Hello,

We sell drives and motion parts through our web shop, mostly to small machine builders. We need a 750 W AC servo motor with a holding brake and an absolute encoder, about 30,000 a year. It is a middle-priced product: cost matters, but one motor sent back costs us more than a small saving.

It bolts to the usual 80 mm face: flange 80 square, pilot 70 h7 and 3 high, four 6.6 holes on a 90 circle for M6 screws put in from behind. The plain shaft is 19 h6 and ends 40 mm in front of that face. Motors often stand side by side at 90 mm centres. Behind the face we have 170 mm, and above the axis 60 mm with the plugs off. Please stay under 4.2 kg.

Our amplifier gives three-phase 200 V, 4.8 A continuous and 17 A peak. We promise 2.4 N m at 3,000 rpm, 8.4 N m peak and 6,000 rpm at most, with a rotor inertia under 1.6 kg cm². The shaft's end takes 392 N sideways and 147 N inward. The bearings should last 15,000 h at those loads and rated speed, without greasing.

The brake holds vertical axes: 2.4 N m with its supply off, released by 24 V DC, even when that is 10 % low. Position is read to 22 bits a turn over a serial line, and turns are not lost when the machine is off; the amplifier supplies 5 V and a battery.

Machines run at 0 to 40 °C with splashing coolant, so IP65 with the plugs fitted, except where the shaft comes out.

Each motor travels alone by parcel carrier. Dirty or bent contacts, and plugs forced in the wrong way round, are behind most of our returns. Please design those out.

## Design

The mounting face, shaft and amplifier are fixed, so I begin with what they leave me. Rated power agrees with itself: 2.4 N m × 314 rad/s = 754 W. The M6 screws go in from behind, so the body's corners must be cut back along its whole length. I make the section a cross with arms 51.4 wide. Everything that makes torque has to fit the circle between those corners.

**Torque inside an 80 mm square**

I choose a core 76 across with a 45 bore, 46.2 long (132 sheets of 0.35). The rotor space is π/4 × 45² × 46.2 = 73.5 cm³, so the air gap carries 2.4 / (2 × 73.5e-6) = 16 kPa rated and 57 kPa at peak. The first is modest for a motor cooled only by its flange and the air; the second pushes the teeth towards saturation.

That core leaves 2 mm at the flats and 1.2 mm behind the cut-back corners. A 3 mm aluminium tube would force it down to 72, measured at the corners, and the coils would still need potting to get their heat out. So the potting becomes the housing: core, coils, connection board and power socket are moulded into one block of filled bakelite. Two mandrels hold the core by its bore, and the registers are turned true to that bore afterwards. The price is that a burnt winding means a new stator.

The winding has one coil on each of twelve teeth, for ten poles. A distributed winding runs smoothly too, but its coil ends cross each other at both ends of the core and use length. Winding a closed core through 3 mm slot mouths would waste the middle of each slot on the nozzle's path. So the yoke has eleven hinges and one seam. The sheets are stamped closed, opened for winding, then closed and welded. Each tooth gets 33 turns of 0.85 wire. Folded PET liners insulate the slots, and PPS bobbin halves with 1.2 radii carry the wire over the tooth ends.

The rotor carries two rows of ten NdFeB magnets on two bonded packs of sheets. The second pack is turned over on its key, which skews the rows by 3° against cogging. At 6,000 rpm a 5.8 g magnet pulls outward with 0.0058 × 0.0203 × 628² = 46 N. Glue carries that easily, and a 0.2 aramid band is there in case it lets go. Over the band the rotor measures 44.1, which leaves a running gap of 0.45. Ten 3.4 holes under the poles save 0.032 kg × 15.25² mm² = 0.07 kg cm², and the total comes to 1.44.

**Where the brake goes**

The order along the shaft is front bearing, rotor, brake, rear bearing, encoder. With the rear bearing straight behind the rotor, the brake would share a room with the encoder and dust its disc. In my order the sealed bearing stands between them, and the span is longer too.

That span is 123.5 between bearing centres. The side load puts 392 × 171.5 / 123.5 = 544 N on the front bearing and 152 N on the rear one. The shaft's root needs a shoulder, so a 6005 (25 × 47 × 12) goes in front; at about 11 kN capacity it lasts some 45,000 h at 3,000 rpm. The rear 6202 is clamped on both rings and takes the thrust, 147 N plus up to 75 N from the wave washer. Its equivalent load is about 450 N, which gives about 26,000 h. It is the fixed one because brake and encoder need steady gaps as the shaft warms; the front one slides. At the 19 mm root the C45 shaft sees 392 × 37 / 673 mm³ = 22 MPa in bending, or about 45 with the notch at its 0.8 radius, against some 250 that C45 stands in fatigue.

A permanent-magnet brake has no play, but it releases only within a window of coil current, and this supply may sag. I use springs. Six of 50 N press an armature on a floating friction disc, and that on a fixed plate. Two faces at 22.65 mean radius give 300 × 2 × 0.02265 × 0.3 = 4.1 N m. At a friction of 0.18 there is still 2.4, and the lining is specified never to fall under 0.25. Released, the springs push back with 6 × 52.5 = 315 N. I estimate the hot coil at 500 N with 24 V 10 % low. The gap is 0.2. Spacer, armature and disc are held to 0.01, 0.015 and 0.02, so it stays within 0.045 without shims.

**Reading the shaft**

A magnetic encoder would sit 14 mm behind the brake magnet's rear face, in its stray field. I use a reflective glass disc, which also keeps all electronics on one board above it. The disc has play on its pilot, so that its track can be centred on the turning shaft before the glue is cured.

**Making 30,000 a year**

This volume pays for dies and moulds. The flange and brake housing are die-cast A380, with bearing seats and registers turned. The housing's die has four slides, so its long sides need no draft. Encoder cover, carrier and bobbins are moulded. Core sheets come from progressive and compound dies. The brake hub and spacers are sintered, because a spline and a plain ring need little beyond sizing and grinding. The magnet body is forged in soft steel and machined. Bearings, magnets, code disc, sockets, O-rings and small screws are bought. The four M4 × 125 tie screws are longer than stock, so they are headed and rolled for us.

**Heat, water, earth and plugs**

About 55 W must leave the stator at rated load, and the released brake adds up to 10. A silicone pad squeezed from 0.5 to 0.4 joins the stator's front to the flange's boss, twelve ribs and spigot. O-rings close both ends of the stator body, a gasket closes the cover, and the encoder socket is welded on all round its window.

Plastic in the middle breaks the earth path. A steel pin therefore runs from the connection board through the core into the flange, where a set screw clamps it. The tie screws carry earth on to the brake housing, whose paint must be kept off their seats.

All three sockets stand on top, clear of neighbouring motors. Their collars differ in size and each has a key rib. Soft caps cover the contacts in transit. The brake socket has no leads: its pins enter a receptacle in the magnet body as it is pushed home. The encoder's six-way harness is 93 long, so the cover can be held aside while it is plugged in. A collar inside the cover ends 0.5 above the board and keeps the 0.8 wires off the turning hub.

**Putting it together**

The flange slides on the finished rotor, and the stator is lowered over both on rails that keep the magnets off the bore. The brake, already screwed into its housing, follows; the shaft is turned until the splines mesh. Then come the tie screws, rear bearing, retainer, encoder and cover. The bearing and hub are pressed on against the shaft's front end, so no ball carries the press force. In service the cover, board and harness can be reached; a new board needs its angle recorded again.

**Check against the brief**

- Mounting face and shaft: met, with pilot 70 h7 × 3, four 6.6 holes on 90 and shaft 19 h6 × 40. M6 socket heads, 10 across, pass the corner walls with 0.7 mm at the tightest place, beside the encoder cover.
- Length: met, 152.3 of 170 behind the face (11 + 69 + 50 + 22.3).
- Height: met, 53.6 of 60 above the axis over the power cap.
- Width: met, 80.1 over the label, for 90 mm centres.
- Mass: met, 3.8 of 4.2 kg.
- Inertia: met by calculation, 1.44 of 1.6 kg cm².
- Torque: to be tested. I estimate 2.55 N m at 4.8 A and 8.5 at 17 A. The peak has only 1 % in hand, the thinnest margin here. The magnets' spread can use it up, so a longer core must be worked out before release.
- 6,000 rpm: to be tested. Above about 5,500 the amplifier must weaken the field; whether it can is still to be asked of the buyer. If not, either the top speed must come down, or the coils need fewer turns and the amplifier more current; a longer core would only raise the voltage again.
- Shaft loads and bearing fatigue: met by calculation, about 26,000 h at the rear bearing against 15,000. Both are greased for life, but the grease's life at running heat isn't shown and must be worked out from the maker's data.
- Brake torque: met by calculation, 3.4 N m at a friction of 0.25 against 2.4. Its splines and spacers leave about 0.8° of play at the held shaft.
- Brake release at low voltage: to be tested, also with a worn gap.
- 22 bits and turn count: to be tested, once the board has its sensor and battery-fed turn counter, which aren't in the model yet.
- 40 °C: to be tested. I expect the winding about 75 K over the air, if the compound conducts 1 W/mK. There is no winding sensor, so protection rests on the amplifier's overload trip, which the buyer must confirm.
- IP65: to be tested with plugs fitted. The shaft's gap is open, as allowed.
- Contacts and wrong plugging: not met yet. Caps and keys are there, but a key rib is only 1.2 × 0.8, and it must stand up to a forced plug. Nor does it keep the brake's plug, up to 7 × 5, out of the power collar, 13.6 × 5.6 inside, or either of these plugs out of the encoder's, 14.4 × 10.4 inside; the collars must change. The parcel drop is to be tested; the carton must not bear on the sockets.
- Cost: not costed.

design.py (build123d, millimetres) builds the pieces and their assembly, and ends with product, the parts list, where each made piece names the folder of its shop programs. Its other words: bodies: what moves as one, the first standing still; joins: how the copies of a body hold; joints: a tree, each at 0 in the pose drawn; after: joints that move first; flexible: thin and springy; stops: copies that meet at the end of a range; springs: their two ends; cables: drawn only; order: each copy with the way it comes from, and how far; show: about six seconds of the product at work; stands: false if it is held, hung or bolted down; mounted: what a wall, door or bench holds; in_place: wound, tied or threaded where it sits; carries: the load of its use; yearly: how many are made in a year; spec: the ratings, loads, sizes and flows of such a product; drives: what moves each axis; tools: tool points with their payload; tolerances: datums, sizes and fits that matter, by piece. Part 1 of 2:

FILE: design.py
"""AC servo motor, 750 W, 80 mm frame, with holding brake and absolute encoder.

Each piece is built with the motor's axis along its z, the shaft's end toward -z and the sockets toward +y.
A station (a name that ends in _z) is a distance behind the mounting face.
"""

from functools import cache
from math import copysign, cos, radians, sin, sqrt, tan

from build123d import *


# Frame: a square with its corners cut back for the mounting screws
frame = 80
arm_half = 25.7
recess_r = 6.3
edge_r = 1
arm_draft = 1
tie_at = (21.8, 36.5)  # one tie screw; the pattern turns with the frame
lug_at = (-tie_at[0], tie_at[1])  # one cover screw, likewise
core_at, core_draft = (-21, 35.4), 1.5  # a cored hole in the castings, likewise
tie_d, tie_hole, tie_length = 4, 4.5, 125
tie_head, tie_key = (7, 3.6, 1), (3, 2.2)  # across, high, edge radius; hexagon socket
tie_shank_d, tie_thread = 3.55, 14
m3, m3_hole = 3, 3.4
pitch = {2: 0.4, 3: 0.5, 4: 0.7}
short_screw, yoke_screw, cover_screw, long_screw = 8, 12, 16, 20
lead_in, edge_break = 0.5, 0.3
slip = 0.04  # play of pilots and registers, off the shaft
glue_gap = 0.1
body_z, housing_z, cover_z, rear_z = 11, 80, 130, 152.3

# O-rings at both ends of the stator body
seal_d, seal_cord = 72, 1.5
seal_room_d, seal_width = 74.4, 2
spigot_h = 4.3

# Front flange: pilot 70 h7 and 4 x 6.6 on PCD 90 are the standard face of an 80 frame
plate_t, plate_r = 8, 6
flange_draft = 1
pilot_d, pilot_h = 70, 3
bolt_circle, bolt_hole = 90, 6.6
bolt_mouth = bolt_hole + 2 * edge_break
shaft_hole = 26
tie_mouth = 4.8
pocket_d, pocket_floor_z, pocket_draft = (54, 69), 2, 3
rib_t, ribs = 3.5, 12
seal_groove_z = 12
corner_core = (5, 7.5)  # across, deep
heat_pad_d, heat_pad_t, heat_pad_gap = (49, 73.4), 0.5, 0.4  # leads the winding's heat into the flange's boss, ribs and spigot
earth_bore, earth_seal, earth_seal_room = 2.5, (3, 1), (5.2, 0.75)  # the earth pin's hole, and the O-ring that keeps it dry
earth_screw_z, earth_screw_length, earth_thread = 5.5, 4, 6.5  # a set screw clamps the pin
earth_mouth = m3 + 2 * edge_break

# Bearings: bore, outside, width, outside of the inner ring
front_bearing, front_bearing_z = (25, 47, 12, 32), 2
rear_bearing, rear_bearing_z = (15, 35, 11, 21.4), 126
washer_d, washer_t, washer_gap, washer_preload = (40, 46.4), 0.5, 1.5, 0.2
washer_free = 3.1  # at 40 N a millimetre it presses with 50 to 75 N, however the lengths add up

# Stator: 12 teeth on a hinged yoke, which is opened flat for winding, then closed and welded
sheet_t, sheets = 0.35, 132
core_z, core_length = 23.5, sheets * sheet_t
core_d, core_bore = 76, 45
teeth, tooth_w, slot_mouth = 12, 7, 3
shoe_u, yoke_u = 24.2, 33.3  # from the axis to the back of a shoe and to the yoke
hinge_hole, hinge_web, seam_groove, slit = 0.9, 0.4, 1.8, 0.04  # the yoke is sheared through up to each hinge's hole, and to the seam's weld groove
lobe_at, lobe_r = (-20.5, 34.5), 3.5
earth_d, earth_z, earth_length = 2, 3, 75.7
earth_seat, knurl_d, knurled_sheets = 2.1, 2.2, 12  # the earth pin's knurl bites in the first sheets
knurl_length = core_z - earth_z + knurled_sheets * sheet_t
film_t, liner_gap, flap_gap = 0.25, 0.1, 0.2  # the slot liners, between two of them, and between one's flaps
bobbin_wall, bobbin_play, bobbin_floor, bobbin_h, bobbin_draft = 1.2, 0.05, 2, 6.6, 0.6
bobbin_r = 1.2  # the wire bends on this, so that its enamel stays whole
liner_length = core_length + 2 * bobbin_floor
pole_gap = 1.4  # resin between neighbouring bobbins
terminal_at, terminal_w, terminal_length = (34.8, 5.5), 0.8, 7.5  # a square pin on each side of a rear bobbin
terminal_d, terminal_hole, terminal_depth = terminal_w * sqrt(2), 1.05, 2.9  # only its corners bite
post_size = (3, 3.2, 4.4)
bobbin_gate, gate_vestige = (2, 1.2), 0.5  # wide, high: on the back of a bobbin's sill; what is left of it stands so far proud at most
coil_inset, end_build = film_t + 0.1, 4.2
coil_u, coil_hole = (shoe_u + coil_inset, yoke_u - coil_inset), tooth_w + 2 * coil_inset
wire_d, turns = 0.85, 33  # laid in five layers on the open core; with their enamel they fill 69 % of a liner
board_t = 1.6
ring_board_z = core_z + core_length + bobbin_h
ring_board_d, ring_board_tab = (48.4, 73.8), (-23.5, -6, 38.7)  # tab: from x, to x, top
pin_hole, earth_hole = 1.5, 2.2

# Stator body
body_length = housing_z - body_z
body_draft = 0.5
front_recess, rear_recess_d, rear_recess_z = spigot_h + heat_pad_gap, 68, 81
dowel_d, dowel_length, dowel_depth = 6, 10, 7  # clocks the brake housing
flange_dowel, flange_dowel_depth, flange_dowel_hole = (4, 10), 6, (4.1, 7.5)  # clocks the flange
pedestal_x, pedestal_z, pedestal_h, pedestal_draft = 0.5, (60.3, 78.3), 3.7, 5
label_size, label_z, label_t, label_r = (27.7, 24.5), 33.2, 0.1, 1.5

# Sockets: middle (x, station), base (x, z, height), shroud (x, z, height); caps: side, tip
power_at, power_base, power_shroud, power_cap = (-12.6, 69.3), (23.2, 14.8, 4), (15.6, 7.6, 5.5), (6.6, 9.9)
power_nuts, nut_d, nut_length = (19.4, 11), 3, 3  # in blind holes, with 3.9 of plastic to the nearest phase
power_pins, power_pin_d, power_pin_y, power_pin_z = (-8.6, -12.6, -16.6, -21.4), 1.2, 37, 73  # U, V, W, earth
collar_wall, key_rib = 1, (1.2, 0.8)  # the rib lets a plug in one way round only
brake_at, brake_base, brake_shroud, brake_cap = (6.3, 90.5), (20, 14, 4.5), (9, 7, 5), (6.2, 8.6)
brake_screws, brake_plug_holes, socket_screw, socket_seat = (12.4, 10.2), (15.2, 8.8), (2, 5), 2.8
socket_thread, socket_drilled = 2.85, 3.5  # blind, so that no water passes the socket's O-ring
brake_tail_d, brake_seal = 6.5, (7, 1)
brake_pin_d, brake_pin_pitch, brake_pin_length = 0.8, 2, 10.5
encoder_at, encoder_base, encoder_shroud, encoder_cap = (10.9, 139.8), (25, 21, 2.9), (16.4, 12.4, 4), (4.1, 6.3)
encoder_nuts, encoder_tail = 10, 5.1
window, window_x = (9.2, 11.2), 7.5
pad_size, pad_h = (17.4, 17), 0.9  # on the cover; the encoder socket is welded to it all round
cap_wall, cap_grip, cap_draft = 1.3, 0.3, 0.75
cap_lift, cap_lip = 1.2, 0.8  # the encoder's cap stands clear of its base, and has a round lower edge

shaft_d, shaft_out, root_r = 19, 40, 0.8
centre_d, centre_mouth, centre_depth = 2, 4, 4.5
shoulder_d, collar_d, core_seat_d, waist_d, hub_seat_d, neck_d, stub_d = 24.6, 29, 24, 22, 20, 19, 10
bearing_fit, stub_fit, hub_fit, press_fit = 0.01, 0.02, 0.04, 0.05
relief_w, relief_h = 1.3, 0.3
stub_z, end_z, end_thread = 136.5, 143.5, 8
keyway_w, keyway_floor, key_play = 3, 11.1, 0.1  # clocks the rotor's sheets
keyway_z = (core_z + 0.1, core_z + core_length + 4.5)

# Rotor: 10 poles in two rows, on two bonded packs of sheets
poles, skew, pack = 10, 3, sheets // 2
rotor_core_d, rotor_rib = 37.2, (0.8, 0.6)
rotor_holes = (30.5, 3.4)  # circle and size: under the poles, where little flux runs, they bring the inertia to 1.44 kg cm2
magnet_crown_d, magnet_edge, magnet_half_angle = 43.7, 2.4, 16.3
magnet_length = pack * sheet_t - 0.3
band_t = 0.2
ring_d, ring_t, ring_holes = 41.5, 1.5, (32, 3)

# Brake: 6 springs of 50 N, 2 faces at 23 mean radius: 4.1 N m at a friction of 0.3, and still 2.4 N m at 0.18
brake_d, brake_bore, screw_circle = 68, 22, 60
yoke_z, floor_z = 96, 124.5
groove_d, groove_depth = (35, 53), 23
lead_angle, lead_slot, lead_z, lead_d = 78, (4.5, 6), 99.5, 0.6
receptacle_size, receptacle_y = (lead_slot[0] - glue_gap, 5, 13.4), 28
spring_d, spring_wire, spring_coils, spring_free = 4.8, 0.9, 9, 17.2
spring_pocket = (5, 13)
yoke_pilot_bore = 30
front_thread, rear_thread = 10.5, 8
brake_gap, armature_t, disc_t, fixed_plate_t = 0.2, 3.8, 4, 2.8
spacer_d, spacer_hole, spacer_play = 6.3, 3.2, 0.1
spacer_length = brake_gap + armature_t + disc_t
armature_z, disc_z = yoke_z - brake_gap - armature_t, yoke_z - spacer_length
fixed_plate_z = disc_z - fixed_plate_t
fixed_plate_d = (37, 70)
lining_d, disc_web = (38, 52.6), 3.6
splines, spline_d, spline_play = 12, (26, 30), 0.07  # with the spacers' play the braked shaft has 0.8 degrees of backlash
spline_land, spline_mouth = 0.2, 0.4  # with the hub's lead-in they catch a disc that is 1.1 off centre
hub_z, hub_length = 84, 7.4
spool_length, spool_wall, spool_play, winding_d = 22, 0.8, 0.3, 51.8
spool_r = (0.5, 1.4)  # where barrel and flanges meet: half a wall inside, and one wall more outside
spring_angles = [lead_angle + 30 + 60 * k for k in range(6)]
spacer_angles = [lead_angle + 60 + 120 * k for k in range(3)]
yoke_angles = (90, 210, 330)

# Brake housing
housing_length = cover_z - housing_z
register_depth = 4.6
room_d, room_draft, floor_pad = 71.6, 0.8, (65, 0.5)
head_z, head_room = 126, 4.2
retainer_z = rear_bearing_z + rear_bearing[2]
boss_d, boss_z = 50, retainer_z - 0.3  # short of the bearing, so that the retainer springs on it however the lengths add up
retainer_d, retainer_t, retainer_circle = (30, 49.5), 1.5, 42.5
dowel_hole, blind_thread = (6.2, 4), 7.5
housing_core, lug_core = (5.4, 24), (4.4, 8)  # cored from the front, and from the rear above the cover screws' threads

# Encoder
hub_foot_d, hub_flange_d, hub_pilot_d = 20, 26, 13.6
hub_flange_z, code_disc_z, hub_floor_z, hub_top_z = 139, 140, 144, 146
code_disc_d, code_disc_t, track_r = (14, 32), 1, 13  # the disc has room on its pilot to be centred by its track
encoder_board_z, encoder_board_d, encoder_board_flat, encoder_board_bore = 143.5, 68, 26, 15
board_hole, peg_circle, peg_size, peg_hole = 3.5, 52.4, (1.6, 1.2), 1.8
carrier_wall, carrier_foot_d, carrier_boss_d, carrier_hole_d = 2, 70, 7, (3.7, m3_hole)
carrier_step, carrier_angles = 1.2, (30, 150, 270)
carrier_play = 0.2  # on the bearing boss; with the pegs' play the sensor is set true to the disc before its screws are tightened
header_y, header_size, plug_size = 17, (10.75, 4.05, 4.25), (8.75, 5.7, 3.4)  # JST GH, 6 ways
plug_depth, plug_floor = 2.6, 0.4
plug_y = header_y + header_size[1] / 2 - plug_depth
harness_pitch, harness_ways, loop_r, rise_r = 1.25, 6, 6.5, 3.2

# Encoder cover
cover_length = rear_z - cover_z
cover_arm_half, cover_step, cover_step_r = 16.8, 31.6, 4
cover_wall, cover_draft = 2, 0.75
lug_t, ear_t = 3.4, 3
guard_d, guard_gap = (14.8, 16.8), 0.5  # a collar round the turning hub, closer to the board than a wire is thick
gasket_t, gasket_w, gasket_gap = 1, 3, 0.8

half = frame / 2
tooth_slope = tan(radians(180 / teeth))
recess_root = arm_half + (half - arm_half) * tan(radians(arm_draft))
ON_FLOOR = (Align.CENTER, Align.CENTER, Align.MIN)
HANGING = (Align.CENTER, Align.CENTER, Align.MAX)
FORWARD = Rot(180, 0, 0)  # for what is drilled or fitted from the front
SIDEWAYS = Rot(0, 90, 0)  # and from the side at +x


def polar(d, angles):
    return [(d / 2 * cos(radians(a)), d / 2 * sin(radians(a))) for a in angles]


def four_times(*points):
    """The points, and their copies at each quarter turn."""
    return [(x * c - y * s, x * s + y * c) for c, s in ((1, 0), (0, 1), (-1, 0), (0, -1)) for x, y in points]


core_places = four_times(core_at)
dowel_at, earth_at = core_places[2], four_times(lobe_at)[3]


def top_plane(x, z, height=0):
    """A plane on the frame's top face: its x is the motor's, its y points to the shaft's end."""
    return Plane((x, half + height, z), x_dir=(1, 0, 0), z_dir=(0, 1, 0))


def turned(*points):
    """A body of revolution about z through (diameter, z)."""
    with BuildPart() as part:
        with BuildSketch(Plane.XZ):
            Polygon(*[(d / 2, z) for d, z in points])
        revolve(axis=Axis.Z)
    return part.part


def ring(bore, outside, length):
    with BuildPart() as part:
        with BuildSketch():
            Circle(outside / 2)
            Circle(bore / 2, mode=Mode.SUBTRACT)
        extrude(amount=length)
    return part.part


def drafted(d, length, angle):
    """The diameter at the far end of a face that narrows by its draft."""
    return d - 2 * length * tan(radians(angle))


def drilled_hole(d, depth):
    """Blind, with the drill's point; from z = 0 down."""
    return turned((0, 0), (d, 0), (d, -depth), (0, -depth - 0.3 * d))


def tapped_hole(d, depth):
    """Blind, drilled two pitches deeper than its thread; from z = 0 down."""
    core, drilled = d - pitch[d], depth + 2 * pitch[d]
    return turned((0, 0), (d, 0), (d, -depth), (core, -depth), (core, -drilled), (0, -drilled - 0.3 * core))


def frame_section():
    with BuildSketch() as section:
        Polygon(*four_times((half, arm_half), (recess_root, recess_root), (arm_half, half)))
        fillet(section.vertices().sort_by_distance((0, 0, 0))[:4], recess_r)
        fillet([v for v in section.vertices() if max(abs(v.X), abs(v.Y)) > half - 0.01], edge_r)
    return section.sketch


def cover_section(inset=0.0):
    """The frame's section, stepped back on both sides of each corner for screw heads."""
    reach, arm, step = half - inset, cover_arm_half - inset, cover_step - inset
    with BuildSketch() as section:
        Polygon(*four_times((reach, arm), (step, arm), (step, step), (arm, step), (arm, reach)))
        fillet(section.vertices().sort_by_distance((0, 0, 0))[:8], cover_step_r + inset)
        with Locations(four_times((recess_root + recess_r, recess_root + recess_r))):
            Circle(recess_r + inset, mode=Mode.SUBTRACT)
        by_reach = section.vertices().sort_by(lambda v: max(abs(v.X), abs(v.Y)))
        corners = [v for v in by_reach if min(abs(v.X), abs(v.Y)) > arm + cover_step_r + inset + 0.5]
        fillet(by_reach[-8:] + corners, edge_r)
    return section.sketch


# ---------------------------------------------------------------- front flange


def flange_plate(stock=0.0):
    """The square plate and the step behind it; both lean away from the plate's rear face."""
    with BuildPart() as part:
        with BuildSketch(Plane.XY.offset(plate_t)):
            RectangleRounded(frame, frame, plate_r)
        extrude(amount=-plate_t - stock, taper=flange_draft)
        chamfer(part.edges().group_by(Axis.Z)[0], edge_break + stock)
        with BuildSketch(Plane.XY.offset(plate_t)):
            add(frame_section())
        extrude(amount=body_z - plate_t + stock, taper=flange_draft)
    return part.part


def flange_pockets(top_z):
    """The ring of pockets between bearing boss and spigot, parted by ribs."""
    lean = (top_z - pocket_floor_z) * tan(radians(pocket_draft))
    rise = (body_z + spigot_h - pocket_floor_z) * tan(radians(pocket_draft))
    inner, outer = pocket_d[0] + 2 * rise, pocket_d[1] - 2 * rise
    with BuildPart() as part:
        add(turned((inner, pocket_floor_z), (outer, pocket_floor_z), (outer + 2 * lean, top_z), (inner - 2 * lean, top_z)))
        with BuildSketch(Plane.XY.offset(pocket_floor_z)):
            with PolarLocations(sum(pocket_d) / 4, ribs):
                Rectangle(pocket_d[1] - pocket_d[0], rib_t + 2 * rise)
        extrude(amount=top_z - pocket_floor_z, taper=pocket_draft, mode=Mode.SUBTRACT)
        fillet(part.edges().filter_by(lambda edge: edge.center().Z < top_z - 0.01), 1)
    return part.part


def corner_cores(places, size, stock=0.0):
    """Tapered holes from z = 0 down that take the thickness out of a casting's corners."""
    d, depth = size
    with BuildPart() as part:
        with Locations([(x, y, stock) for x, y in places]):
            Cone(drafted(d, depth, core_draft) / 2, drafted(d, -stock, core_draft) / 2, depth + stock, align=HANGING)
    return part.part


def make_front_flange():
    spigot_d, end = seal_room_d - slip, body_z + spigot_h
    seat_d, seat_floor = front_bearing[1], front_bearing_z - washer_gap
    with BuildPart() as part:
        add(flange_plate())
        add(turned((0, 0), (0, -pilot_h), (pilot_d - 0.6, -pilot_h), (pilot_d, 0.3 - pilot_h), (pilot_d, 0)))
        # spigot with its O-ring groove, bearing seat and pockets
        add(turned((0, body_z), (spigot_d, body_z), (spigot_d, seal_groove_z), (seal_d, seal_groove_z), (seal_d, seal_groove_z + seal_width),
                   (spigot_d, seal_groove_z + seal_width), (spigot_d, end - lead_in), (spigot_d - 2 * lead_in, end), (0, end)))
        add(turned((0, -pilot_h), (shaft_hole + 2 * edge_break, -pilot_h), (shaft_hole, edge_break - pilot_h), (shaft_hole, seat_floor), (seat_d, seat_floor),
                   (seat_d, end - lead_in), (seat_d + 2 * lead_in, end), (0, end)), mode=Mode.SUBTRACT)
        add(flange_pockets(end + 1), mode=Mode.SUBTRACT)
        with Locations((0, 0, body_z)):
            add(corner_cores(core_places[:2], corner_core), mode=Mode.SUBTRACT)
        with PolarLocations(bolt_circle / 2, 4, 45):  # both mouths are broken
            add(turned((0, 0), (bolt_mouth, 0), (bolt_hole, edge_break), (bolt_hole, plate_t - edge_break), (bolt_mouth, plate_t), (0, plate_t)), mode=Mode.SUBTRACT)
        with Locations(four_times(tie_at)):
            Cylinder(tie_d / 2, body_z, align=ON_FLOOR, mode=Mode.SUBTRACT)
            Cone(tie_mouth / 2, tie_d / 2, (tie_mouth - tie_d) / 2, align=ON_FLOOR, mode=Mode.SUBTRACT)
        # holes for the dowel, the earth pin, its O-ring and its set screw
        with Locations((*dowel_at, body_z)):
            add(drilled_hole(*flange_dowel_hole), mode=Mode.SUBTRACT)
        with Locations((*earth_at, body_z)):
            add(drilled_hole(earth_bore, body_z - earth_z + lead_in), mode=Mode.SUBTRACT)
            Cylinder(earth_seal_room[0] / 2, earth_seal_room[1], align=HANGING, mode=Mode.SUBTRACT)
        with Locations(Pos(half, earth_at[1], earth_screw_z) * SIDEWAYS):
            add(tapped_hole(m3, earth_thread), mode=Mode.SUBTRACT)
            Cone(m3 / 2, earth_mouth / 2, edge_break, align=HANGING, mode=Mode.SUBTRACT)
    return part.part


def make_heat_pad():
    return ring(*heat_pad_d, heat_pad_t)


# ---------------------------------------------------------------- stator


def slot_side(u, gap):
    """How far from a tooth's middle its slot ends at u, less half the gap to the neighbour."""
    return u * tooth_slope - gap / 2 * sqrt(1 + tooth_slope**2)


def mirrored(*points):
    return [*[(u, -v) for u, v in points], *points[::-1]]


def stator_outline():
    with BuildSketch() as outline:
        Circle(core_d / 2)
        with PolarLocations(0, 4):  # four lobes fill the corners that have no tie screw, and lead heat out
            Rectangle(lobe_r - lobe_at[0], core_d / 2, align=(Align.MAX, Align.MIN))
        fillet([v for v in outline.vertices() if min(abs(v.X), abs(v.Y)) > 1], lobe_r)
    return outline.sketch


def stator_slots():
    inner = core_bore / 2 - 1.5
    tooth = mirrored((inner, slot_side(inner, slot_mouth)), (shoe_u, slot_side(shoe_u, slot_mouth)), (shoe_u, tooth_w / 2), (yoke_u + 1, tooth_w / 2))
    with BuildSketch() as slots:
        RegularPolygon(yoke_u, teeth, major_radius=False, rotation=180 / teeth)
        with PolarLocations(0, teeth):
            Polygon(*tooth, mode=Mode.SUBTRACT)
        RegularPolygon(core_bore / 2 - 0.7, teeth, major_radius=False, mode=Mode.SUBTRACT)
    return slots.sketch


@cache
def stator_sheet():
    with BuildSketch() as sheet:
        add(stator_outline())
        add(stator_slots(), mode=Mode.SUBTRACT)
        Circle(core_bore / 2, mode=Mode.SUBTRACT)
        with Locations(four_times(lobe_at)):
            Circle(earth_seat / 2, mode=Mode.SUBTRACT)
    return sheet.sketch


def yoke_cut(k):
    """From the corner of slot k outward to a hole near the rim, and that hole's size; every third one ends in a lobe, and the first breaks through."""
    angle, slant = (k + 0.5) * 360 / teeth, cos(radians(180 / teeth))
    hole, inside = (hinge_hole, hinge_web + hinge_hole / 2) if k else (seam_groove, hinge_web)
    start, end = (Vector(polar(d, [angle])[0]) for d in (2 * yoke_u / slant - 0.2, (core_d - 2 * inside) / (1 if k % 3 else slant)))
    return start, end, hole


def make_stator_lamination():
    """Eleven hinges and one open seam; closed, as it leaves the die and as it lies in the motor."""
    with BuildPart() as part:
        with BuildSketch():
            add(stator_sheet())
            for start, end, hole in map(yoke_cut, range(teeth)):
                with Locations(Plane(start, x_dir=end - start, z_dir=(0, 0, 1))):
                    Rectangle((end - start).length, slit, align=(Align.MIN, Align.CENTER), mode=Mode.SUBTRACT)
                with Locations(end):
                    Circle(hole / 2, mode=Mode.SUBTRACT)
        extrude(amount=sheet_t)
    return part.part


def pole_outline(u0, u1):
    return mirrored((u0, slot_side(u0, pole_gap)), (u1, slot_side(u1, pole_gap)))


def liner_corners(inset=0.0):
    """Half a slot, beside the tooth along +x: two corners at the tooth, one at the yoke and one at the shoe."""
    u0, u1, v, gap = shoe_u + inset, yoke_u - inset, tooth_w / 2 + inset, liner_gap + 2 * inset
    return [(u0, v), (u1, v), (u1, slot_side(u1, gap)), (u0, slot_side(u0, gap))]


def make_slot_liner():
    """One film from end to end, longer than the core; its two flaps are laid over the finished coil. z = 0 is the core's middle."""
    outer, inner = liner_corners()[2:]
    with BuildPart() as part:
        with BuildSketch():
            for inset, mode in ((0, Mode.ADD), (film_t, Mode.SUBTRACT)):
                with BuildSketch(mode=mode) as section:
                    Polygon(*liner_corners(inset))
                    fillet(section.vertices(), 2 * film_t - inset)
            with Locations((Vector(outer) + Vector(inner)) / 2):
                Rectangle(flap_gap, 4 * film_t, rotation=180 / teeth, mode=Mode.SUBTRACT)
        extrude(amount=liner_length / 2, both=True)
    return part.part


terminals = [(terminal_at[0], side * terminal_at[1]) for side in (-1, 1)]
terminal_z = post_size[2] - terminal_depth


def bobbin_body(play, draft, edge=0.0):
    """A floor on the tooth's end, a flange on the shoe, and on the yoke a sill with a wall and two posts; z = 0 is the core's end face."""
    post_u, post_v, post_h = post_size
    with BuildPart() as part:
        with BuildSketch():
            Polygon(*pole_outline(core_bore / 2 - 1, shoe_u - play))
            Circle(core_bore / 2 + 0.15, mode=Mode.SUBTRACT)
        extrude(amount=bobbin_h, taper=draft)
        for depth, width, height, places in ((post_u, 2 * terminal_at[1], bobbin_floor, [0]), (bobbin_wall, tooth_w, bobbin_h, [0]), (post_u, post_v, post_h, [v for _, v in terminals])):
            with BuildSketch():
                with Locations([(yoke_u + play, v) for v in places]):
                    Rectangle(depth - 3 * play, width, align=(Align.MIN, Align.CENTER))
            extrude(amount=height, taper=draft)
        with BuildSketch(Plane.YZ.offset((shoe_u + yoke_u) / 2)) as floor:
            Rectangle(tooth_w - 2 * play, bobbin_floor, align=(Align.CENTER, Align.MIN))
            if edge:
                fillet(floor.vertices().group_by(Axis.Y)[-1], edge)
        extrude(amount=(yoke_u - shoe_u + 1) / 2, both=True)
    return part.part


def make_bobbin_half():
    """Lies as on the tooth along +x, between the ends of the tooth's two liners.

    The first layer of wire lays those ends over the floor's round edges; liners and coil are drawn square there
    """
    with BuildPart() as part:
        add(bobbin_body(bobbin_play, bobbin_draft, bobbin_r))
        with Locations([(u, v, post_size[2]) for u, v in terminals]):
            Cylinder(terminal_hole / 2, terminal_depth, align=HANGING, mode=Mode.SUBTRACT)
    return part.part


def make_terminal_pin():
    with BuildPart() as part:
        Box(terminal_w, terminal_w, terminal_length, align=ON_FLOOR)
        chamfer(part.edges().filter_by(Axis.Z, reverse=True), terminal_w / 3)
    return part.part


def coil_body(span):
    """The winding, and its two ends wrapped round the pins; z = 0 is the core's middle."""
    wrap_z = core_length / 2 + post_size[2]
    with BuildPart() as part:
        for u in span:
            build = slot_side(u, liner_gap + 2 * coil_inset) - coil_hole / 2
            with BuildSketch(Plane.YZ.offset(u)):
                RectangleRounded(coil_hole + 2 * build, liner_length + 2 * min(build, end_build), build + 0.5)
        loft(ruled=True)
        with Locations([(u, v, wrap_z) for u, v in terminals]):
            Cylinder(terminal_d / 2 + wire_d, 2 * wire_d, align=ON_FLOOR)
        with Locations([Pos(u, v, wrap_z + 0.55 * wire_d) * SIDEWAYS for u, v in terminals]):
            Cylinder(wire_d / 2, terminal_at[0] - coil_u[1] + wire_d, align=HANGING)
    return part.part


def make_stator_coil():
    with BuildPart() as part:
        add(coil_body(coil_u))
        with BuildSketch(Plane.YZ):
            RectangleRounded(coil_hole, liner_length, 0.2)
        extrude(amount=yoke_u, mode=Mode.SUBTRACT)
        with Locations(terminals):
            Cylinder((terminal_d + slip) / 2, core_length + 2 * bobbin_h, mode=Mode.SUBTRACT)
    return part.part


def ring_board_outline():
    x0, x1, top = ring_board_tab
    with BuildSketch() as outline:
        Circle(ring_board_d[1] / 2)
        with Locations(((x0 + x1) / 2, top)):  # for the power socket
            RectangleRounded(x1 - x0, top - ring_board_d[0] / 2, 1, align=(Align.CENTER, Align.MAX))
        SlotCenterPoint((0.9 * earth_at[0], 0.9 * earth_at[1]), earth_at, 2 * earth_hole)  # for the earth pin
        fillet([v for v in outline.vertices() if abs(Vector(v).length - ring_board_d[1] / 2) < 0.01 and v.Y > 1], 0.6)
        Circle(ring_board_d[0] / 2, mode=Mode.SUBTRACT)
    return outline.sketch


def make_connection_board():
    with BuildPart() as part:
        with BuildSketch():
            add(ring_board_outline())
            with PolarLocations(0, teeth):
                with Locations(terminals):
                    Circle(pin_hole / 2, mode=Mode.SUBTRACT)
            with Locations([(x, power_pin_y) for x in power_pins]):
                Circle(pin_hole / 2, mode=Mode.SUBTRACT)
            with Locations(earth_at):
                Circle(earth_hole / 2, mode=Mode.SUBTRACT)
        extrude(amount=board_t)
    return part.part


earth_pin_outline = [(0, 0), (knurl_d - 0.6, 0), (knurl_d, lead_in), (knurl_d, knurl_length - lead_in), (earth_d, knurl_length), (earth_d, earth_length - lead_in),
                     (earth_d - 0.6, earth_length), (0, earth_length)]


def make_earth_pin():
    return turned(*earth_pin_outline)


# ---------------------------------------------------------------- sockets and their caps


def shroud(size, contacts):
    """A socket's collar with its key rib and its contacts, standing on z = 0."""
    length, width, height = size
    with BuildPart() as part:
        with BuildSketch():
            RectangleRounded(length, width, 1.5)
            RectangleRounded(length - 2 * collar_wall, width - 2 * collar_wall, 0.6, mode=Mode.SUBTRACT)
            with Locations((length / 5, width / 2 - collar_wall)):
                Rectangle(*key_rib, align=(Align.CENTER, Align.MAX))
        extrude(amount=height)
        with GridLocations(*contacts):
            Cylinder(0.5, height - 1, align=ON_FLOOR)
    return part.part


def power_tails():
    """The socket's four pins, bent rearward through the connection board."""
    drop = half + pedestal_h - power_pin_y
    root, tip = power_at[1] - power_pin_z, power_at[1] - ring_board_z - board_t - 0.8
    with BuildPart() as part:
        for x in power_pins:
            with BuildLine(Plane.YZ.offset(x - power_at[0])) as path:
                FilletPolyline((root, 0.5 - power_base[2]), (root, -drop), (tip, -drop), radius=1.2)
            with BuildSketch(Plane(path.line @ 0, z_dir=path.line % 0)):
                Circle(power_pin_d / 2)
            sweep(path=path.line)
    return part.part


def power_block():
    with BuildPart() as part:
        with BuildSketch():
            RectangleRounded(*power_base[:2], 1)
        extrude(amount=-power_base[2])
        add(power_tails())
    return part.part


def make_power_socket():
    """z = 0 is the pedestal's top."""
    with BuildPart() as part:
        add(power_block())
        add(shroud(power_shroud, (3.2, 0, 4, 1)))
        with GridLocations(*power_nuts, 2, 2):
            Cylinder(nut_d / 2, nut_length, align=HANGING, mode=Mode.SUBTRACT)
    return part.part


def make_plug_nut():
    with BuildPart() as part:
        Cylinder(nut_d / 2, nut_length, align=HANGING)
        Hole(socket_screw[0] / 2)
    return part.part


brake_screw_at = [(-brake_screws[0] / 2, brake_screws[1] / 2), (brake_screws[0] / 2, -brake_screws[1] / 2)]


def make_brake_socket():
    length, width, height = brake_base
    with BuildPart() as part:
        with BuildSketch():
            RectangleRounded(length - 0.6, width - 0.6, 1)
        extrude(amount=0.8)
        with BuildSketch(Plane.XY.offset(0.8)):
            RectangleRounded(length, width, 1.2)
        extrude(amount=height - 0.8)
        with BuildSketch(Plane.XY.offset(socket_seat)):  # two corners are sunk for the screws
            with Locations([(x + copysign(2.9, x), y + copysign(2.9, y)) for x, y in brake_screw_at]):
                RectangleRounded(10, 10, 2.1)
        extrude(amount=height, mode=Mode.SUBTRACT)
        with Locations(brake_screw_at):
            Cylinder(1.1, height, align=ON_FLOOR, mode=Mode.SUBTRACT)
        with Locations([(side * brake_plug_holes[0] / 2, side * brake_plug_holes[1] / 2, height) for side in (-1, 1)]):  # for the plug's screws
            Cylinder(1, 3.5, align=HANGING, mode=Mode.SUBTRACT)
        with Locations((0, 0, height)):
            add(shroud(brake_shroud, (3.2, 0, 2, 1)))
        add(ring(brake_seal[0], brake_seal[0] + 2.8, 0.8), mode=Mode.SUBTRACT)
        # the tail, and two pins that plug into the brake's receptacle as the socket goes home
        Cylinder((brake_tail_d - 0.1) / 2, 3.5, align=HANGING)
        with GridLocations(brake_pin_pitch, 0, 2, 1):
            Cylinder(brake_pin_d / 2, brake_pin_length, align=HANGING)
    return part.part


def make_encoder_socket():
    """z = 0 is the face that is welded to the cover's pad."""
    length, width, height = encoder_base
    with BuildPart() as part:
        with BuildSketch():
            RectangleRounded(length, width, 2)
        extrude(amount=1.2)
        with BuildSketch(Plane.XY.offset(1.2)):
            RectangleRounded(length, width, 2)
        with BuildSketch(Plane.XY.offset(height)):
            RectangleRounded(encoder_shroud[0] + 1, encoder_shroud[1] + 1, 2)
        loft()
        with Locations((0, 0, height)):
            add(shroud(encoder_shroud, (1.8, 2.4, 3, 3)))
            with GridLocations(encoder_nuts, 0, 2, 1):  # bosses for the plug's two screws
                Cylinder(nut_d / 2 + collar_wall, nut_length, align=ON_FLOOR)
                Cylinder(nut_d / 2, nut_length, align=ON_FLOOR, mode=Mode.SUBTRACT)
        with Locations((window_x - encoder_at[0], 0)):  # the tail, which the cover's window locates
            Box(window[0] - 0.2, window[1] - 0.2, encoder_tail, align=HANGING)
        chamfer(part.edges().group_by(Axis.Z)[0], lead_in)
    return part.part


def cap(collar, heights, lift=0.0, lip=0.0):
    (length, width, depth), (side, tip) = collar, heights
    with BuildPart() as part:
        with BuildSketch():
            RectangleRounded(length + 2 * cap_wall, width + 2 * cap_wall, 2.8)
        with BuildSketch(Plane.XY.offset(side)):
            RectangleRounded(length + 2 * cap_wall - 0.6, width + 2 * cap_wall - 0.6, 2.6)
        with BuildSketch(Plane.XY.offset(side + (tip - side) * 0.55)):
            RectangleRounded(length / 3 + 1, width / 3 + 1, 1.3)
        with BuildSketch(Plane.XY.offset(tip)):
            RectangleRounded(1.4, 1.2, 0.5)
        loft(ruled=True)
        fillet(part.edges().filter_by_position(Axis.Z, side - 0.01, side + 0.01), 1.8)
        if lip:
            fillet(part.edges().group_by(Axis.Z)[0], lip)
        with BuildSketch():
            RectangleRounded(length - cap_grip, width - cap_grip, 1.5)
        extrude(amount=depth - lift + 0.1, taper=cap_draft, mode=Mode.SUBTRACT)
    return part.part


def make_power_cap():
    return cap(power_shroud, power_cap)


def make_brake_cap():
    return cap(brake_shroud, brake_cap)


def make_encoder_cap():
    return cap(encoder_shroud, encoder_cap, cap_lift, cap_lip)


# ---------------------------------------------------------------- stator body


@cache
def wound_stator():
    """What stands in the mould: core, poles, board, earth pin and power socket; z = 0 is the body's front face."""
    with BuildPart() as pole:
        add(coil_body((shoe_u, yoke_u)))
        with Locations(Pos(0, 0, core_length / 2), FORWARD * Pos(0, 0, core_length / 2)):
            add(bobbin_body(0, 0))
            with Locations((yoke_u + post_size[0], 0)):  # the gate's vestige, round which the compound forms a pocket
                Box(2 * gate_vestige, *bobbin_gate, align=ON_FLOOR)
        with Locations([(u, v, core_length / 2 + terminal_z) for u, v in terminals]):
            Box(terminal_w, terminal_w, terminal_length, align=ON_FLOOR)
        with Locations((yoke_u + post_size[0], 0, core_length / 2)):  # the coil's end and its wraps, close under the board, are one block
            Box(post_size[0] + 1.3 * end_build, 2 * terminal_at[1] + post_size[1], bobbin_h, align=(Align.MAX, Align.CENTER, Align.MIN))
    with BuildPart() as part:
        with BuildSketch(Plane.XY.offset(core_z - body_z)):
            add(stator_sheet())
            with Locations(four_times(lobe_at)):
                Circle(earth_seat / 2)
        extrude(amount=core_length)
        with BuildSketch(Plane.XY.offset(core_z - body_z - bobbin_floor)):  # the liners, with the coils in them
            RegularPolygon(yoke_u, teeth, major_radius=False, rotation=180 / teeth)
            RegularPolygon(shoe_u, teeth, major_radius=False, rotation=180 / teeth, mode=Mode.SUBTRACT)
        extrude(amount=liner_length)
        with Locations((0, 0, core_z - body_z + core_length / 2)):
            with PolarLocations(0, teeth):
                add(pole.part)
        with BuildSketch(Plane.XY.offset(ring_board_z - body_z)):
            add(ring_board_outline())
        extrude(amount=board_t)
        with Locations((*earth_at, earth_z - body_z)):
            add(make_earth_pin())
        with Locations(top_plane(power_at[0], power_at[1] - body_z, pedestal_h)):
            add(power_block())
    return part.part


def body_bore():
    """The flange's register, and the room that the two mandrels leave; they meet in the core's middle."""
    middle, depth, recess = core_z - body_z + core_length / 2, front_recess, rear_recess_z - body_z
    end = body_length + spigot_h
    return turned((0, 0), (seal_room_d + 2 * lead_in, 0), (seal_room_d, lead_in), (seal_room_d, depth), (drafted(core_bore, depth - middle, body_draft), depth),
                  (core_bore + 0.1, middle), (drafted(core_bore, middle - recess, body_draft), recess), (drafted(rear_recess_d, end - recess, 2), recess),
                  (rear_recess_d, end), (0, end))


@cache
def body_skin():
    """The body's outside, solid; z = 0 is its front face."""
    end, spigot_d = body_length + spigot_h, seal_d - slip
    z0, z1 = (z - body_z for z in pedestal_z)
    lean, top = pedestal_h * tan(radians(pedestal_draft)), half + pedestal_h
    with BuildPart() as part:
        extrude(frame_section(), amount=body_length)
        with BuildSketch(Plane.YZ.offset(pedestal_x)):  # the pedestal of the power socket is flush with the recess
            Polygon((half - 1.5, z0 - lean), (half, z0 - lean), (top, z0), (top, z1), (half, z1 + 2 * lean), (half - 1.5, z1 + 2 * lean))
        extrude(amount=arm_half + pedestal_x, dir=(-1, 0, 0))
        with BuildSketch(Plane.XY.offset(z0 - 1)):
            Polygon((pedestal_x, half), (pedestal_x + 1, half), (pedestal_x + 1, top), (pedestal_x - lean, top))
        extrude(amount=z1 - z0 + 2, dir=(0, 0, 1), mode=Mode.SUBTRACT)
        chamfer(part.edges().group_by(Axis.Y)[-1], edge_break)
        # rear spigot
        add(turned((0, body_length), (spigot_d, body_length), (spigot_d, end - lead_in), (spigot_d - 2 * lead_in, end), (0, end)))
    return part.part


def make_stator_body():
    with BuildPart() as part:
        add(body_skin())
        add(body_bore(), mode=Mode.SUBTRACT)
        add(wound_stator(), mode=Mode.SUBTRACT)
        with Locations(four_times(tie_at)):
            Cylinder(tie_hole / 2, body_length, align=ON_FLOOR, mode=Mode.SUBTRACT)
        with Locations((*dowel_at, body_length)):
            add(drilled_hole(dowel_d + glue_gap, dowel_depth), mode=Mode.SUBTRACT)
        with Locations(Pos(dowel_at) * FORWARD):
            add(drilled_hole(flange_dowel[0] + glue_gap, flange_dowel_depth), mode=Mode.SUBTRACT)
    return part.part


def make_label():
    with BuildPart() as part:
        with BuildSketch():
            RectangleRounded(*label_size, label_r)
        extrude(amount=label_t)
    return part.part


# ---------------------------------------------------------------- rotor


def shaft_outline():
    """(diameter, station) from the shaft's end to the rear end; each seat has a lead-in, those of the bearings and the brake hub a relief."""
    front_d, rear_d = front_bearing[0] + bearing_fit, rear_bearing[0] + bearing_fit
    core_seat, hub_seat = core_seat_d + press_fit, hub_seat_d + hub_fit
    collar_z, ring_z = front_bearing_z + front_bearing[2], core_z - ring_t
    core_end, hub_end = core_z + core_length + ring_t + 1, hub_z + hub_length + 1
    return [(shaft_d - 2 * lead_in, -shaft_out), (shaft_d, lead_in - shaft_out), (shaft_d, -pilot_h), (shoulder_d - 0.6, -pilot_h), (shoulder_d, 0.3 - pilot_h),
            (shoulder_d, front_bearing_z - 1), (front_d, front_bearing_z), (front_d, collar_z - relief_w), (front_d - 2 * relief_h, collar_z - relief_w),
            (front_d - 2 * relief_h, collar_z), (collar_d, collar_z), (collar_d, ring_z), (core_seat, ring_z), (core_seat, core_end), (waist_d, core_end + 2),
            (waist_d, hub_z), (hub_seat - 2 * relief_h, hub_z), (hub_seat - 2 * relief_h, hub_z + relief_w), (hub_seat, hub_z + relief_w),
            (hub_seat, hub_end), (neck_d, hub_end + 1), (neck_d, rear_bearing_z), (rear_d - 2 * relief_h, rear_bearing_z),
            (rear_d - 2 * relief_h, rear_bearing_z + relief_w), (rear_d, rear_bearing_z + relief_w), (rear_d, stub_z - lead_in), (rear_d - 2 * lead_in, stub_z),
            (stub_d + stub_fit, stub_z), (stub_d + stub_fit, end_z - lead_in), (stub_d - 2 * lead_in, end_z)]


def make_shaft():
    cone = (centre_mouth - centre_d) / 2 / tan(radians(30))
    with BuildPart() as part:
        with BuildSketch(Plane.XZ) as outline:
            Polygon((0, -shaft_out), *[(d / 2, z) for d, z in shaft_outline()], (0, end_z))
            fillet(outline.vertices().sort_by_distance((shaft_d / 2, -pilot_h, 0))[0], root_r)
        revolve(axis=Axis.Z)
        with Locations((0, 0, -shaft_out)):  # centre hole, 60 degrees
            add(turned((0, 0), (centre_mouth, 0), (centre_d, cone), (centre_d, centre_depth), (0, centre_depth + 0.6)), mode=Mode.SUBTRACT)
        with Locations((0, 0, end_z)):  # M3 for the encoder hub in the other centre hole
            add(tapped_hole(m3, end_thread), mode=Mode.SUBTRACT)
            Cone(centre_d / 2, centre_mouth / 2, cone, align=HANGING, mode=Mode.SUBTRACT)
        with BuildSketch(Plane.YZ.offset(keyway_floor)):  # it runs out into the waist
            SlotCenterPoint((0, sum(keyway_z) / 2), (0, keyway_z[0]), keyway_w)
        extrude(amount=keyway_w, mode=Mode.SUBTRACT)
    return part.part


def rotor_outline():
    with BuildSketch() as outline:
        Circle(rotor_core_d / 2)
        with PolarLocations(rotor_core_d / 2, poles, 180 / poles):  # ribs that place the magnets
            RectangleRounded(2 * rotor_rib[1], rotor_rib[0], 0.2)
    return outline.sketch


def rotor_bore():
    """Its key lies half the skew off a pole, so that the second pack, turned over, gives the whole skew."""
    with BuildSketch() as bore:
        Circle(core_seat_d / 2)
        with PolarLocations(keyway_floor + 2 * key_play, 1, skew / 2):
            RectangleRounded(keyway_w, keyway_w - key_play, 0.2, align=(Align.MIN, Align.CENTER), mode=Mode.SUBTRACT)
    return bore.sketch


def make_rotor_lamination():
    with BuildPart() as part:
        with BuildSketch():
            add(rotor_outline())
            add(rotor_bore(), mode=Mode.SUBTRACT)
            with PolarLocations(rotor_holes[0] / 2, poles):
                Circle(rotor_holes[1] / 2, mode=Mode.SUBTRACT)
        extrude(amount=sheet_t)
    return part.part


def make_balancing_ring():
    with BuildPart() as part:
        with BuildSketch():
            Circle(ring_d / 2)
            Circle(core_seat_d / 2, mode=Mode.SUBTRACT)
            with PolarLocations(ring_holes[0] / 2, poles):  # for balancing putty
                Circle(ring_holes[1] / 2, mode=Mode.SUBTRACT)
        extrude(amount=ring_t)
    return part.part


def make_magnet():
    """A crowned segment, as it lies on the rotor along +x."""
    sides = (-magnet_half_angle, magnet_half_angle)
    foot, edge = polar(rotor_core_d, sides), polar(rotor_core_d + 2 * magnet_edge, sides)
    with BuildPart() as part:
        with BuildSketch():
            with BuildLine():
                ThreePointArc(foot[0], (rotor_core_d / 2, 0), foot[1])
                ThreePointArc(edge[0], (magnet_crown_d / 2, 0), edge[1])
                Line(foot[0], edge[0])
                Line(foot[1], edge[1])
            make_face()
        extrude(amount=magnet_length, dir=(0, 0, 1))
    return part.part


def make_magnet_band():
    return ring(magnet_crown_d, magnet_crown_d + 2 * band_t, core_length)


def ball_row(bearing, play=0.0):
    bore, outside, width, _ = bearing
    with BuildPart() as part:
        with Locations((0, 0, width / 2)):
            Torus((bore + outside) / 4, 0.24 * (outside - bore) / 2 + play)
    return part.part


def inner_ring(bearing):
    with BuildPart() as part:
        add(ring(bearing[0], bearing[3], bearing[2]))
        add(ball_row(bearing, 0.02), mode=Mode.SUBTRACT)
    return part.part


def outer_ring(bearing):
    with BuildPart() as part:
        add(ring(bearing[3] + 0.4, bearing[1], bearing[2]))
        chamfer(part.edges().filter_by(GeomType.CIRCLE).group_by(SortBy.RADIUS)[-1], 0.3)
        add(ball_row(bearing))
    return part.part


def make_wave_washer():
    rise, mean = (washer_gap + washer_preload - washer_t) / 2, sum(washer_d) / 4
    with BuildPart() as part:
        for start in range(0, 360, 120):
            for a in range(start, start + 121, 10):
                with BuildSketch(Plane.XZ.rotated((0, 0, a))):
                    with Locations((mean, washer_gap / 2 + rise * cos(radians(3 * a)))):
                        Rectangle((washer_d[1] - washer_d[0]) / 2, washer_t)
            loft()
    return part.part


# ---------------------------------------------------------------- brake


def spline(play=0.0):
    """Twelve round teeth."""
    tooth_r = 1.7
    with BuildSketch() as outline:
        Circle(spline_d[0] / 2 + play)
        with PolarLocations(spline_d[1] / 2 - tooth_r, splines):
            Circle(tooth_r + play)
        fillet([v for v in outline.vertices() if abs(Vector(v).length - spline_d[0] / 2 - play) < 0.01], 0.6 - play)
    return outline.sketch


def make_brake_hub():
    with BuildPart() as part:
        with BuildSketch(Plane.XY.offset(lead_in)):
            add(spline())
        extrude(amount=hub_length - 2 * lead_in)
        for z, way in ((lead_in, -1), (hub_length - lead_in, 1)):  # lead-ins that follow the teeth
            with BuildSketch(Plane.XY.offset(z)):
                add(spline(-spline_land))
            extrude(amount=way * lead_in, taper=45)
        Hole(hub_seat_d / 2)
    return part.part


def make_friction_disc():
    step = (disc_t - disc_web) / 2
    with BuildPart() as part:
        add(turned((0, step), (lining_d[0] - 2 * step, step), (lining_d[0], 0), (lining_d[1] - 0.2, 0), (lining_d[1], disc_t / 2), (lining_d[1] - 0.2, disc_t),
                   (lining_d[0], disc_t), (lining_d[0] - 2 * step, disc_t - step), (0, disc_t - step)))
        for z, flare in ((step, spline_mouth), (step + spline_mouth, 0), (disc_t - step - spline_mouth, 0), (disc_t - step, spline_mouth)):
            with BuildSketch(Plane.XY.offset(z)):
                add(spline(spline_play + flare))
        loft(ruled=True, mode=Mode.SUBTRACT)
    return part.part


def armature_outline():
    """Six like notches: three ride on the spacers, and one of the others passes the coil's receptacle."""
    with BuildSketch() as outline:
        Circle(brake_d / 2)
        with PolarLocations(screw_circle / 2 + 5, 6, lead_angle):
            SlotCenterToCenter(10, spacer_d + spacer_play, mode=Mode.SUBTRACT)
        fillet([v for v in outline.vertices() if Vector(v).length > brake_d / 2 - 0.01 and abs(v.Y) > 0.01], 2)
    return outline.sketch


def make_armature():
    with BuildPart() as part:
        with BuildSketch():
            add(armature_outline())
            Circle(brake_bore / 2, mode=Mode.SUBTRACT)
        extrude(amount=armature_t)
    return part.part


def make_fixed_plate():
    with BuildPart() as part:
        add(ring(*fixed_plate_d, fixed_plate_t))
        with Locations(polar(screw_circle, spacer_angles)):
            Hole(m3_hole / 2)
    return part.part


def make_spacer():
    return ring(spacer_hole, spacer_d, spacer_length)


def make_magnet_body():
    """z = 0 is the pole face. The pilot at the rear is also the rear bearing's front shoulder."""
    length, end, pilot = floor_z - yoke_z, rear_bearing_z - yoke_z, rear_bearing[1] - slip
    with BuildPart() as part:
        add(turned((brake_bore, 0), (brake_d - 2 * lead_in, 0), (brake_d, lead_in), (brake_d, length - 1), (brake_d - 2, length), (pilot, length), (pilot, end - 0.3),
                   (pilot - 0.6, end), (yoke_pilot_bore, end), (yoke_pilot_bore, length), (brake_bore, length)))
        add(ring(*groove_d, groove_depth), mode=Mode.SUBTRACT)
        with BuildSketch():
            with Locations((brake_at[0], sum(groove_d) / 4)):  # for the receptacle, under the brake socket
                Rectangle(lead_slot[0], brake_d / 4, align=(Align.CENTER, Align.MIN))
        extrude(amount=lead_slot[1], mode=Mode.SUBTRACT)
        with Locations(polar(screw_circle, spring_angles)):
            Cylinder(spring_pocket[0] / 2, spring_pocket[1], align=ON_FLOOR, mode=Mode.SUBTRACT)
        with Locations([Pos(p) * FORWARD for p in polar(screw_circle, spacer_angles)]):
            add(tapped_hole(m3, front_thread), mode=Mode.SUBTRACT)
        with Locations([(x, y, length) for x, y in polar(screw_circle, yoke_angles)]):
            add(tapped_hole(m3, rear_thread), mode=Mode.SUBTRACT)
    return part.part


spool_d = (groove_d[0] + spool_play, groove_d[0] + spool_play + 2 * spool_wall + 0.3, groove_d[1] - 0.9)  # bore, barrel, flanges
spool_root = spool_wall + 0.25
spool_z = yoke_z + groove_depth - spool_length

def make_brake_bobbin():
    bore, barrel, rim = spool_d
    mouth = drafted(bore, -spool_length / 2, bobbin_draft)
    with BuildPart() as part:
        with BuildSketch(Plane.XZ) as section:
            Polygon((mouth / 2, 0), (rim / 2, 0), (rim / 2, spool_wall), (barrel / 2, spool_root), (barrel / 2, spool_length - spool_root),
                    (rim / 2, spool_length - spool_wall), (rim / 2, spool_length), (mouth / 2, spool_length), (bore / 2, spool_length / 2))
            for d, radius in zip((barrel, mouth), spool_r):
                fillet([v for v in section.vertices() if abs(v.X - d / 2) < 0.01], radius)
        revolve(axis=Axis.Z)
    return part.part


def make_brake_coil():
    """With its two twisted ends."""
    with BuildPart() as part:
        add(ring(spool_d[1], winding_d, spool_length - 2 * spool_root))
        fillet(part.edges().filter_by(GeomType.CIRCLE).group_by(SortBy.RADIUS)[0], spool_r[0])
        with Locations(top_plane(brake_at[0], lead_z - spool_z - spool_root, receptacle_y + 2 - half)):
            with GridLocations(brake_pin_pitch, 0, 2, 1):
                Cylinder(lead_d / 2, 6, align=HANGING)
    return part.part


def make_brake_receptacle():
    """z = 0 is its top, with the origin between its two funnels; the coil's ends are soldered in from below."""
    width, height, length = receptacle_size
    with BuildPart() as part:
        with Locations((0, brake_at[1] - yoke_z - lead_slot[1])):
            Box(width, length, height, align=(Align.CENTER, Align.MIN, Align.MAX))
        with GridLocations(brake_pin_pitch, 0, 2, 1):
            CounterSinkHole((brake_pin_d - slip) / 2, brake_pin_pitch / 2 - 0.05, height - 1)
            with Locations((0, brake_at[1] - lead_z, -height)):
                Cylinder((lead_d + slip) / 2, height / 2, align=ON_FLOOR, mode=Mode.SUBTRACT)
    return part.part


def make_brake_spring():
    return ring(spring_d - 2 * spring_wire, spring_d, spring_pocket[1] + brake_gap)


# ---------------------------------------------------------------- brake housing


def head_recesses(top):
    """Room for the tie screws' heads at the rear corners; z = 0 is the housing's front face."""
    with BuildPart() as part:
        with BuildSketch(Plane.XY.offset(head_z - housing_z)):
            with Locations(four_times((tie_at[0] - head_room + 6, tie_at[1] - head_room + 6))):
                RectangleRounded(12, 12, head_room)
        extrude(amount=top - head_z + housing_z, taper=-2)
    return part.part


def housing_room(stock=0.0):
    """The brake's room, with a raised pad on its floor; stock is left on the pad and the front face."""
    floor, (pad_d, pad_t) = floor_z - housing_z, floor_pad
    bottom = drafted(room_d, floor - pad_t, room_draft)
    return turned((0, -stock), (drafted(room_d, -stock, room_draft), -stock), (bottom, floor - pad_t), (bottom - 4 * pad_t, floor + pad_t), (pad_d + 2 * pad_t, floor + pad_t),
                  (pad_d - 2 * stock, floor - stock), (0, floor - stock))


def housing_cores(stock=0.0):
    return mirror(corner_cores(core_places, housing_core, stock), Plane.XY, mode=Mode.PRIVATE)


def make_brake_housing():
    end, seat_d = boss_z - housing_z, rear_bearing[1]
    with BuildPart() as part:
        extrude(frame_section(), amount=housing_length)
        add(head_recesses(housing_length), mode=Mode.SUBTRACT)
        # bearing boss, room, register with its O-ring seat, and holes
        add(turned((0, housing_length), (boss_d - slip, housing_length), (boss_d - slip, end - lead_in), (boss_d - 2 * lead_in, end), (0, end)))
        add(housing_room(), mode=Mode.SUBTRACT)
        add(turned((0, 0), (seal_room_d + 0.6, 0), (seal_room_d, lead_in), (seal_room_d, seal_width), (seal_d, seal_width), (seal_d, register_depth), (seat_d, register_depth),
                   (seat_d, end - 0.3), (seat_d + 0.6, end), (0, end)), mode=Mode.SUBTRACT)
        with Locations(four_times(tie_at)):
            Cylinder(tie_hole / 2, housing_length, align=ON_FLOOR, mode=Mode.SUBTRACT)
        with Locations(Pos(dowel_at) * FORWARD):
            add(drilled_hole(*dowel_hole), mode=Mode.SUBTRACT)
        add(housing_cores(), mode=Mode.SUBTRACT)
        with Locations((0, 0, housing_length)):
            add(corner_cores(four_times(lug_at), lug_core), mode=Mode.SUBTRACT)
            with Locations([(x, y, -lug_core[1]) for x, y in four_times(lug_at)]):
                add(tapped_hole(m3, blind_thread), mode=Mode.SUBTRACT)
            with Locations(polar(screw_circle, carrier_angles)):
                Cylinder(m3 / 2, blind_thread, align=HANGING, mode=Mode.SUBTRACT)
            with Locations(polar(screw_circle, yoke_angles)):
                Cylinder(m3_hole / 2, blind_thread, align=HANGING, mode=Mode.SUBTRACT)
        with Locations([(x, y, end) for x, y in polar(retainer_circle, yoke_angles)]):
            add(tapped_hole(m3, blind_thread), mode=Mode.SUBTRACT)
        with Locations(top_plane(brake_at[0], brake_at[1] - housing_z)):
            Cylinder(brake_tail_d / 2, 10, align=HANGING, mode=Mode.SUBTRACT)
            with Locations(brake_screw_at):
                Cylinder(socket_screw[0] / 2, socket_thread, align=HANGING, mode=Mode.SUBTRACT)
                Cylinder((socket_screw[0] - pitch[socket_screw[0]]) / 2, socket_drilled, align=HANGING, mode=Mode.SUBTRACT)
    return part.part


# ---------------------------------------------------------------- encoder


def make_bearing_retainer():
    with BuildPart() as part:
        add(ring(*retainer_d, retainer_t))
        with Locations(polar(retainer_circle, yoke_angles)):
            Hole(m3_hole / 2)
    return part.part


def make_encoder_hub():
    """Pressed on the shaft's ground stub; z = 0 is the foot that clamps the rear bearing's inner ring."""
    flange, seat, floor, top = (z - retainer_z for z in (hub_flange_z, code_disc_z, hub_floor_z, hub_top_z))
    return turned((stub_d + 0.6, 0), (hub_foot_d, 0), (hub_foot_d, flange), (hub_flange_d, flange), (hub_flange_d, seat), (hub_pilot_d, seat), (hub_pilot_d, top - lead_in),
                  (hub_pilot_d - 2 * lead_in, top), (m3_hole, top), (m3_hole, floor), (stub_d, floor), (stub_d, 0.3))


def make_code_disc():
    return ring(*code_disc_d, code_disc_t)


peg_places = polar(peg_circle, carrier_angles[1:])


def make_encoder_carrier():
    """A tube that shields the disc. It sits on the bearing boss, is clocked by the brake's screw heads and pilots the cover."""
    height, foot_t, sole_d, bore = encoder_board_z - cover_z, 2.8, carrier_foot_d - 2.4, boss_d + carrier_play
    with BuildPart() as part:
        add(turned((0, 0), (sole_d, 0), (sole_d, carrier_step), (carrier_foot_d, carrier_step), (carrier_foot_d, foot_t - lead_in), (carrier_foot_d - 2 * lead_in, foot_t), (0, foot_t)))
        with BuildSketch():
            with PolarLocations(screw_circle / 2 + 5, 3, yoke_angles[0]):
                SlotCenterToCenter(10, 5.9)
        extrude(amount=foot_t, mode=Mode.SUBTRACT)
        Cone(boss_d / 2 + carrier_wall, drafted(boss_d + 2 * carrier_wall, height, cover_draft) / 2, height, align=ON_FLOOR)
        with Locations(polar(screw_circle, carrier_angles)):
            Cone(carrier_boss_d / 2 + 0.25, carrier_boss_d / 2, height, align=ON_FLOOR)
            Cone(carrier_hole_d[0] / 2, carrier_hole_d[1] / 2, height, align=ON_FLOOR, mode=Mode.SUBTRACT)
        add(turned((0, 0), (bore + 0.6, 0), (bore, 0.3), (bore, 3), (drafted(bore, 3 - height, cover_draft), height), (0, height)), mode=Mode.SUBTRACT)
        with Locations([(x, y, height) for x, y in peg_places]):  # two pegs locate the board
            Cylinder(peg_size[0] / 2, peg_size[1], align=ON_FLOOR)
        chamfer(part.edges().group_by(Axis.Z)[-1], edge_break)
    return part.part


def encoder_board_outline():
    with BuildSketch() as outline:
        Circle(encoder_board_d / 2)
        with Locations((0, encoder_board_flat)):  # the harness passes over this flat
            Rectangle(encoder_board_d, encoder_board_d, align=(Align.CENTER, Align.MIN), mode=Mode.SUBTRACT)
        Circle(encoder_board_bore / 2, mode=Mode.SUBTRACT)
        with Locations(peg_places):
            Circle(peg_hole / 2, mode=Mode.SUBTRACT)
    return outline.sketch


def make_encoder_board():
    with BuildPart() as part:
        extrude(encoder_board_outline(), amount=board_t)
        with Locations(polar(screw_circle, carrier_angles)):
            Hole(board_hole / 2)
    return part.part


def make_harness_header():
    with BuildPart() as part:
        Box(*header_size, align=ON_FLOOR)
        with Locations((0, plug_y - header_y, plug_floor)):
            Box(*plug_size, align=(Align.CENTER, Align.MIN, Align.MIN), mode=Mode.SUBTRACT)
    return part.part


def make_harness_plug():
    with BuildPart() as part:
        Box(plug_size[0] + press_fit, *plug_size[1:], align=(Align.CENTER, Align.MIN, Align.MIN))
    return part.part


# ---------------------------------------------------------------- encoder cover


def cover_loft(inset, z0, z1, edge=0.0):
    """The cover's section from z0 to z1, narrowing by its draft, with a round rear edge."""
    with BuildPart() as part:
        for z in (z0, z1):
            with BuildSketch(Plane.XY.offset(z)):
                add(cover_section(inset + z * tan(radians(cover_draft))))
        loft(ruled=True)
        if edge:
            fillet(part.edges().group_by(Axis.Z)[-1], edge)
    return part.part


def corner_tabs(side, inset):
    """The frame's section on one side of each corner, from inside the cover's wall outward."""
    x0, y0 = cover_arm_half - 1, cover_step - 1
    with BuildSketch() as tabs:
        Polygon(*four_times((half, arm_half), (recess_root, recess_root), (arm_half, half)))
        fillet([v for v in tabs.vertices() if max(abs(v.X), abs(v.Y)) > half - 0.01], edge_r)
        with Locations(four_times((side * (x0 + 6), y0 + 6))):
            Rectangle(12, 12, mode=Mode.INTERSECT)
        add(cover_section(inset), mode=Mode.SUBTRACT)
    return tabs.sketch


@cache
def cover_outside():
    """Solid; z = 0 is the brake housing's rear face. The lugs stand on it, and the wall presses the gasket."""
    with BuildPart() as part:
        add(cover_loft(0, gasket_gap, cover_length, 0.8))
        extrude(corner_tabs(-1, -0.2), amount=gasket_gap)
        with BuildSketch(Plane.XY.offset(gasket_gap)):  # screw lugs
            add(corner_tabs(-1, 0.5))
        extrude(amount=lug_t - gasket_gap)
        with BuildSketch(Plane.XY.offset(lug_t)):  # ears that guard the tie screws
            add(corner_tabs(1, 0.5))
        extrude(amount=ear_t)
        with BuildSketch(top_plane(window_x, encoder_at[1] - cover_z, pad_h)):  # level seat of the socket
            RectangleRounded(*pad_size, 1.5)
        extrude(amount=-pad_h - 1)
        with Locations(four_times(lug_at)):
            Cylinder(m3_hole / 2, lug_t, align=ON_FLOOR, mode=Mode.SUBTRACT)
    return part.part


def cover_room():
    """The cover's inside, with the collar that keeps the harness off the hub and its screw."""
    floor, tip = cover_length - cover_wall, encoder_board_z + board_t + guard_gap - cover_z
    bore, outside = guard_d
    with BuildPart() as part:
        add(cover_loft(cover_wall, 0, floor, 0.8))
        add(turned((bore, tip), (outside, tip), (drafted(outside, tip - floor, cover_draft), floor), (drafted(bore, floor - tip, cover_draft), floor)), mode=Mode.SUBTRACT)
        fillet(part.edges(Select.LAST).group_by(Axis.Z)[-1], cover_wall / 4)
    return part.part


def cover_window():
    with BuildPart() as part:
        with Locations(top_plane(window_x, encoder_at[1] - cover_z, pad_h)):
            Box(*window, pad_h + cover_wall + 1, align=HANGING)
    return part.part
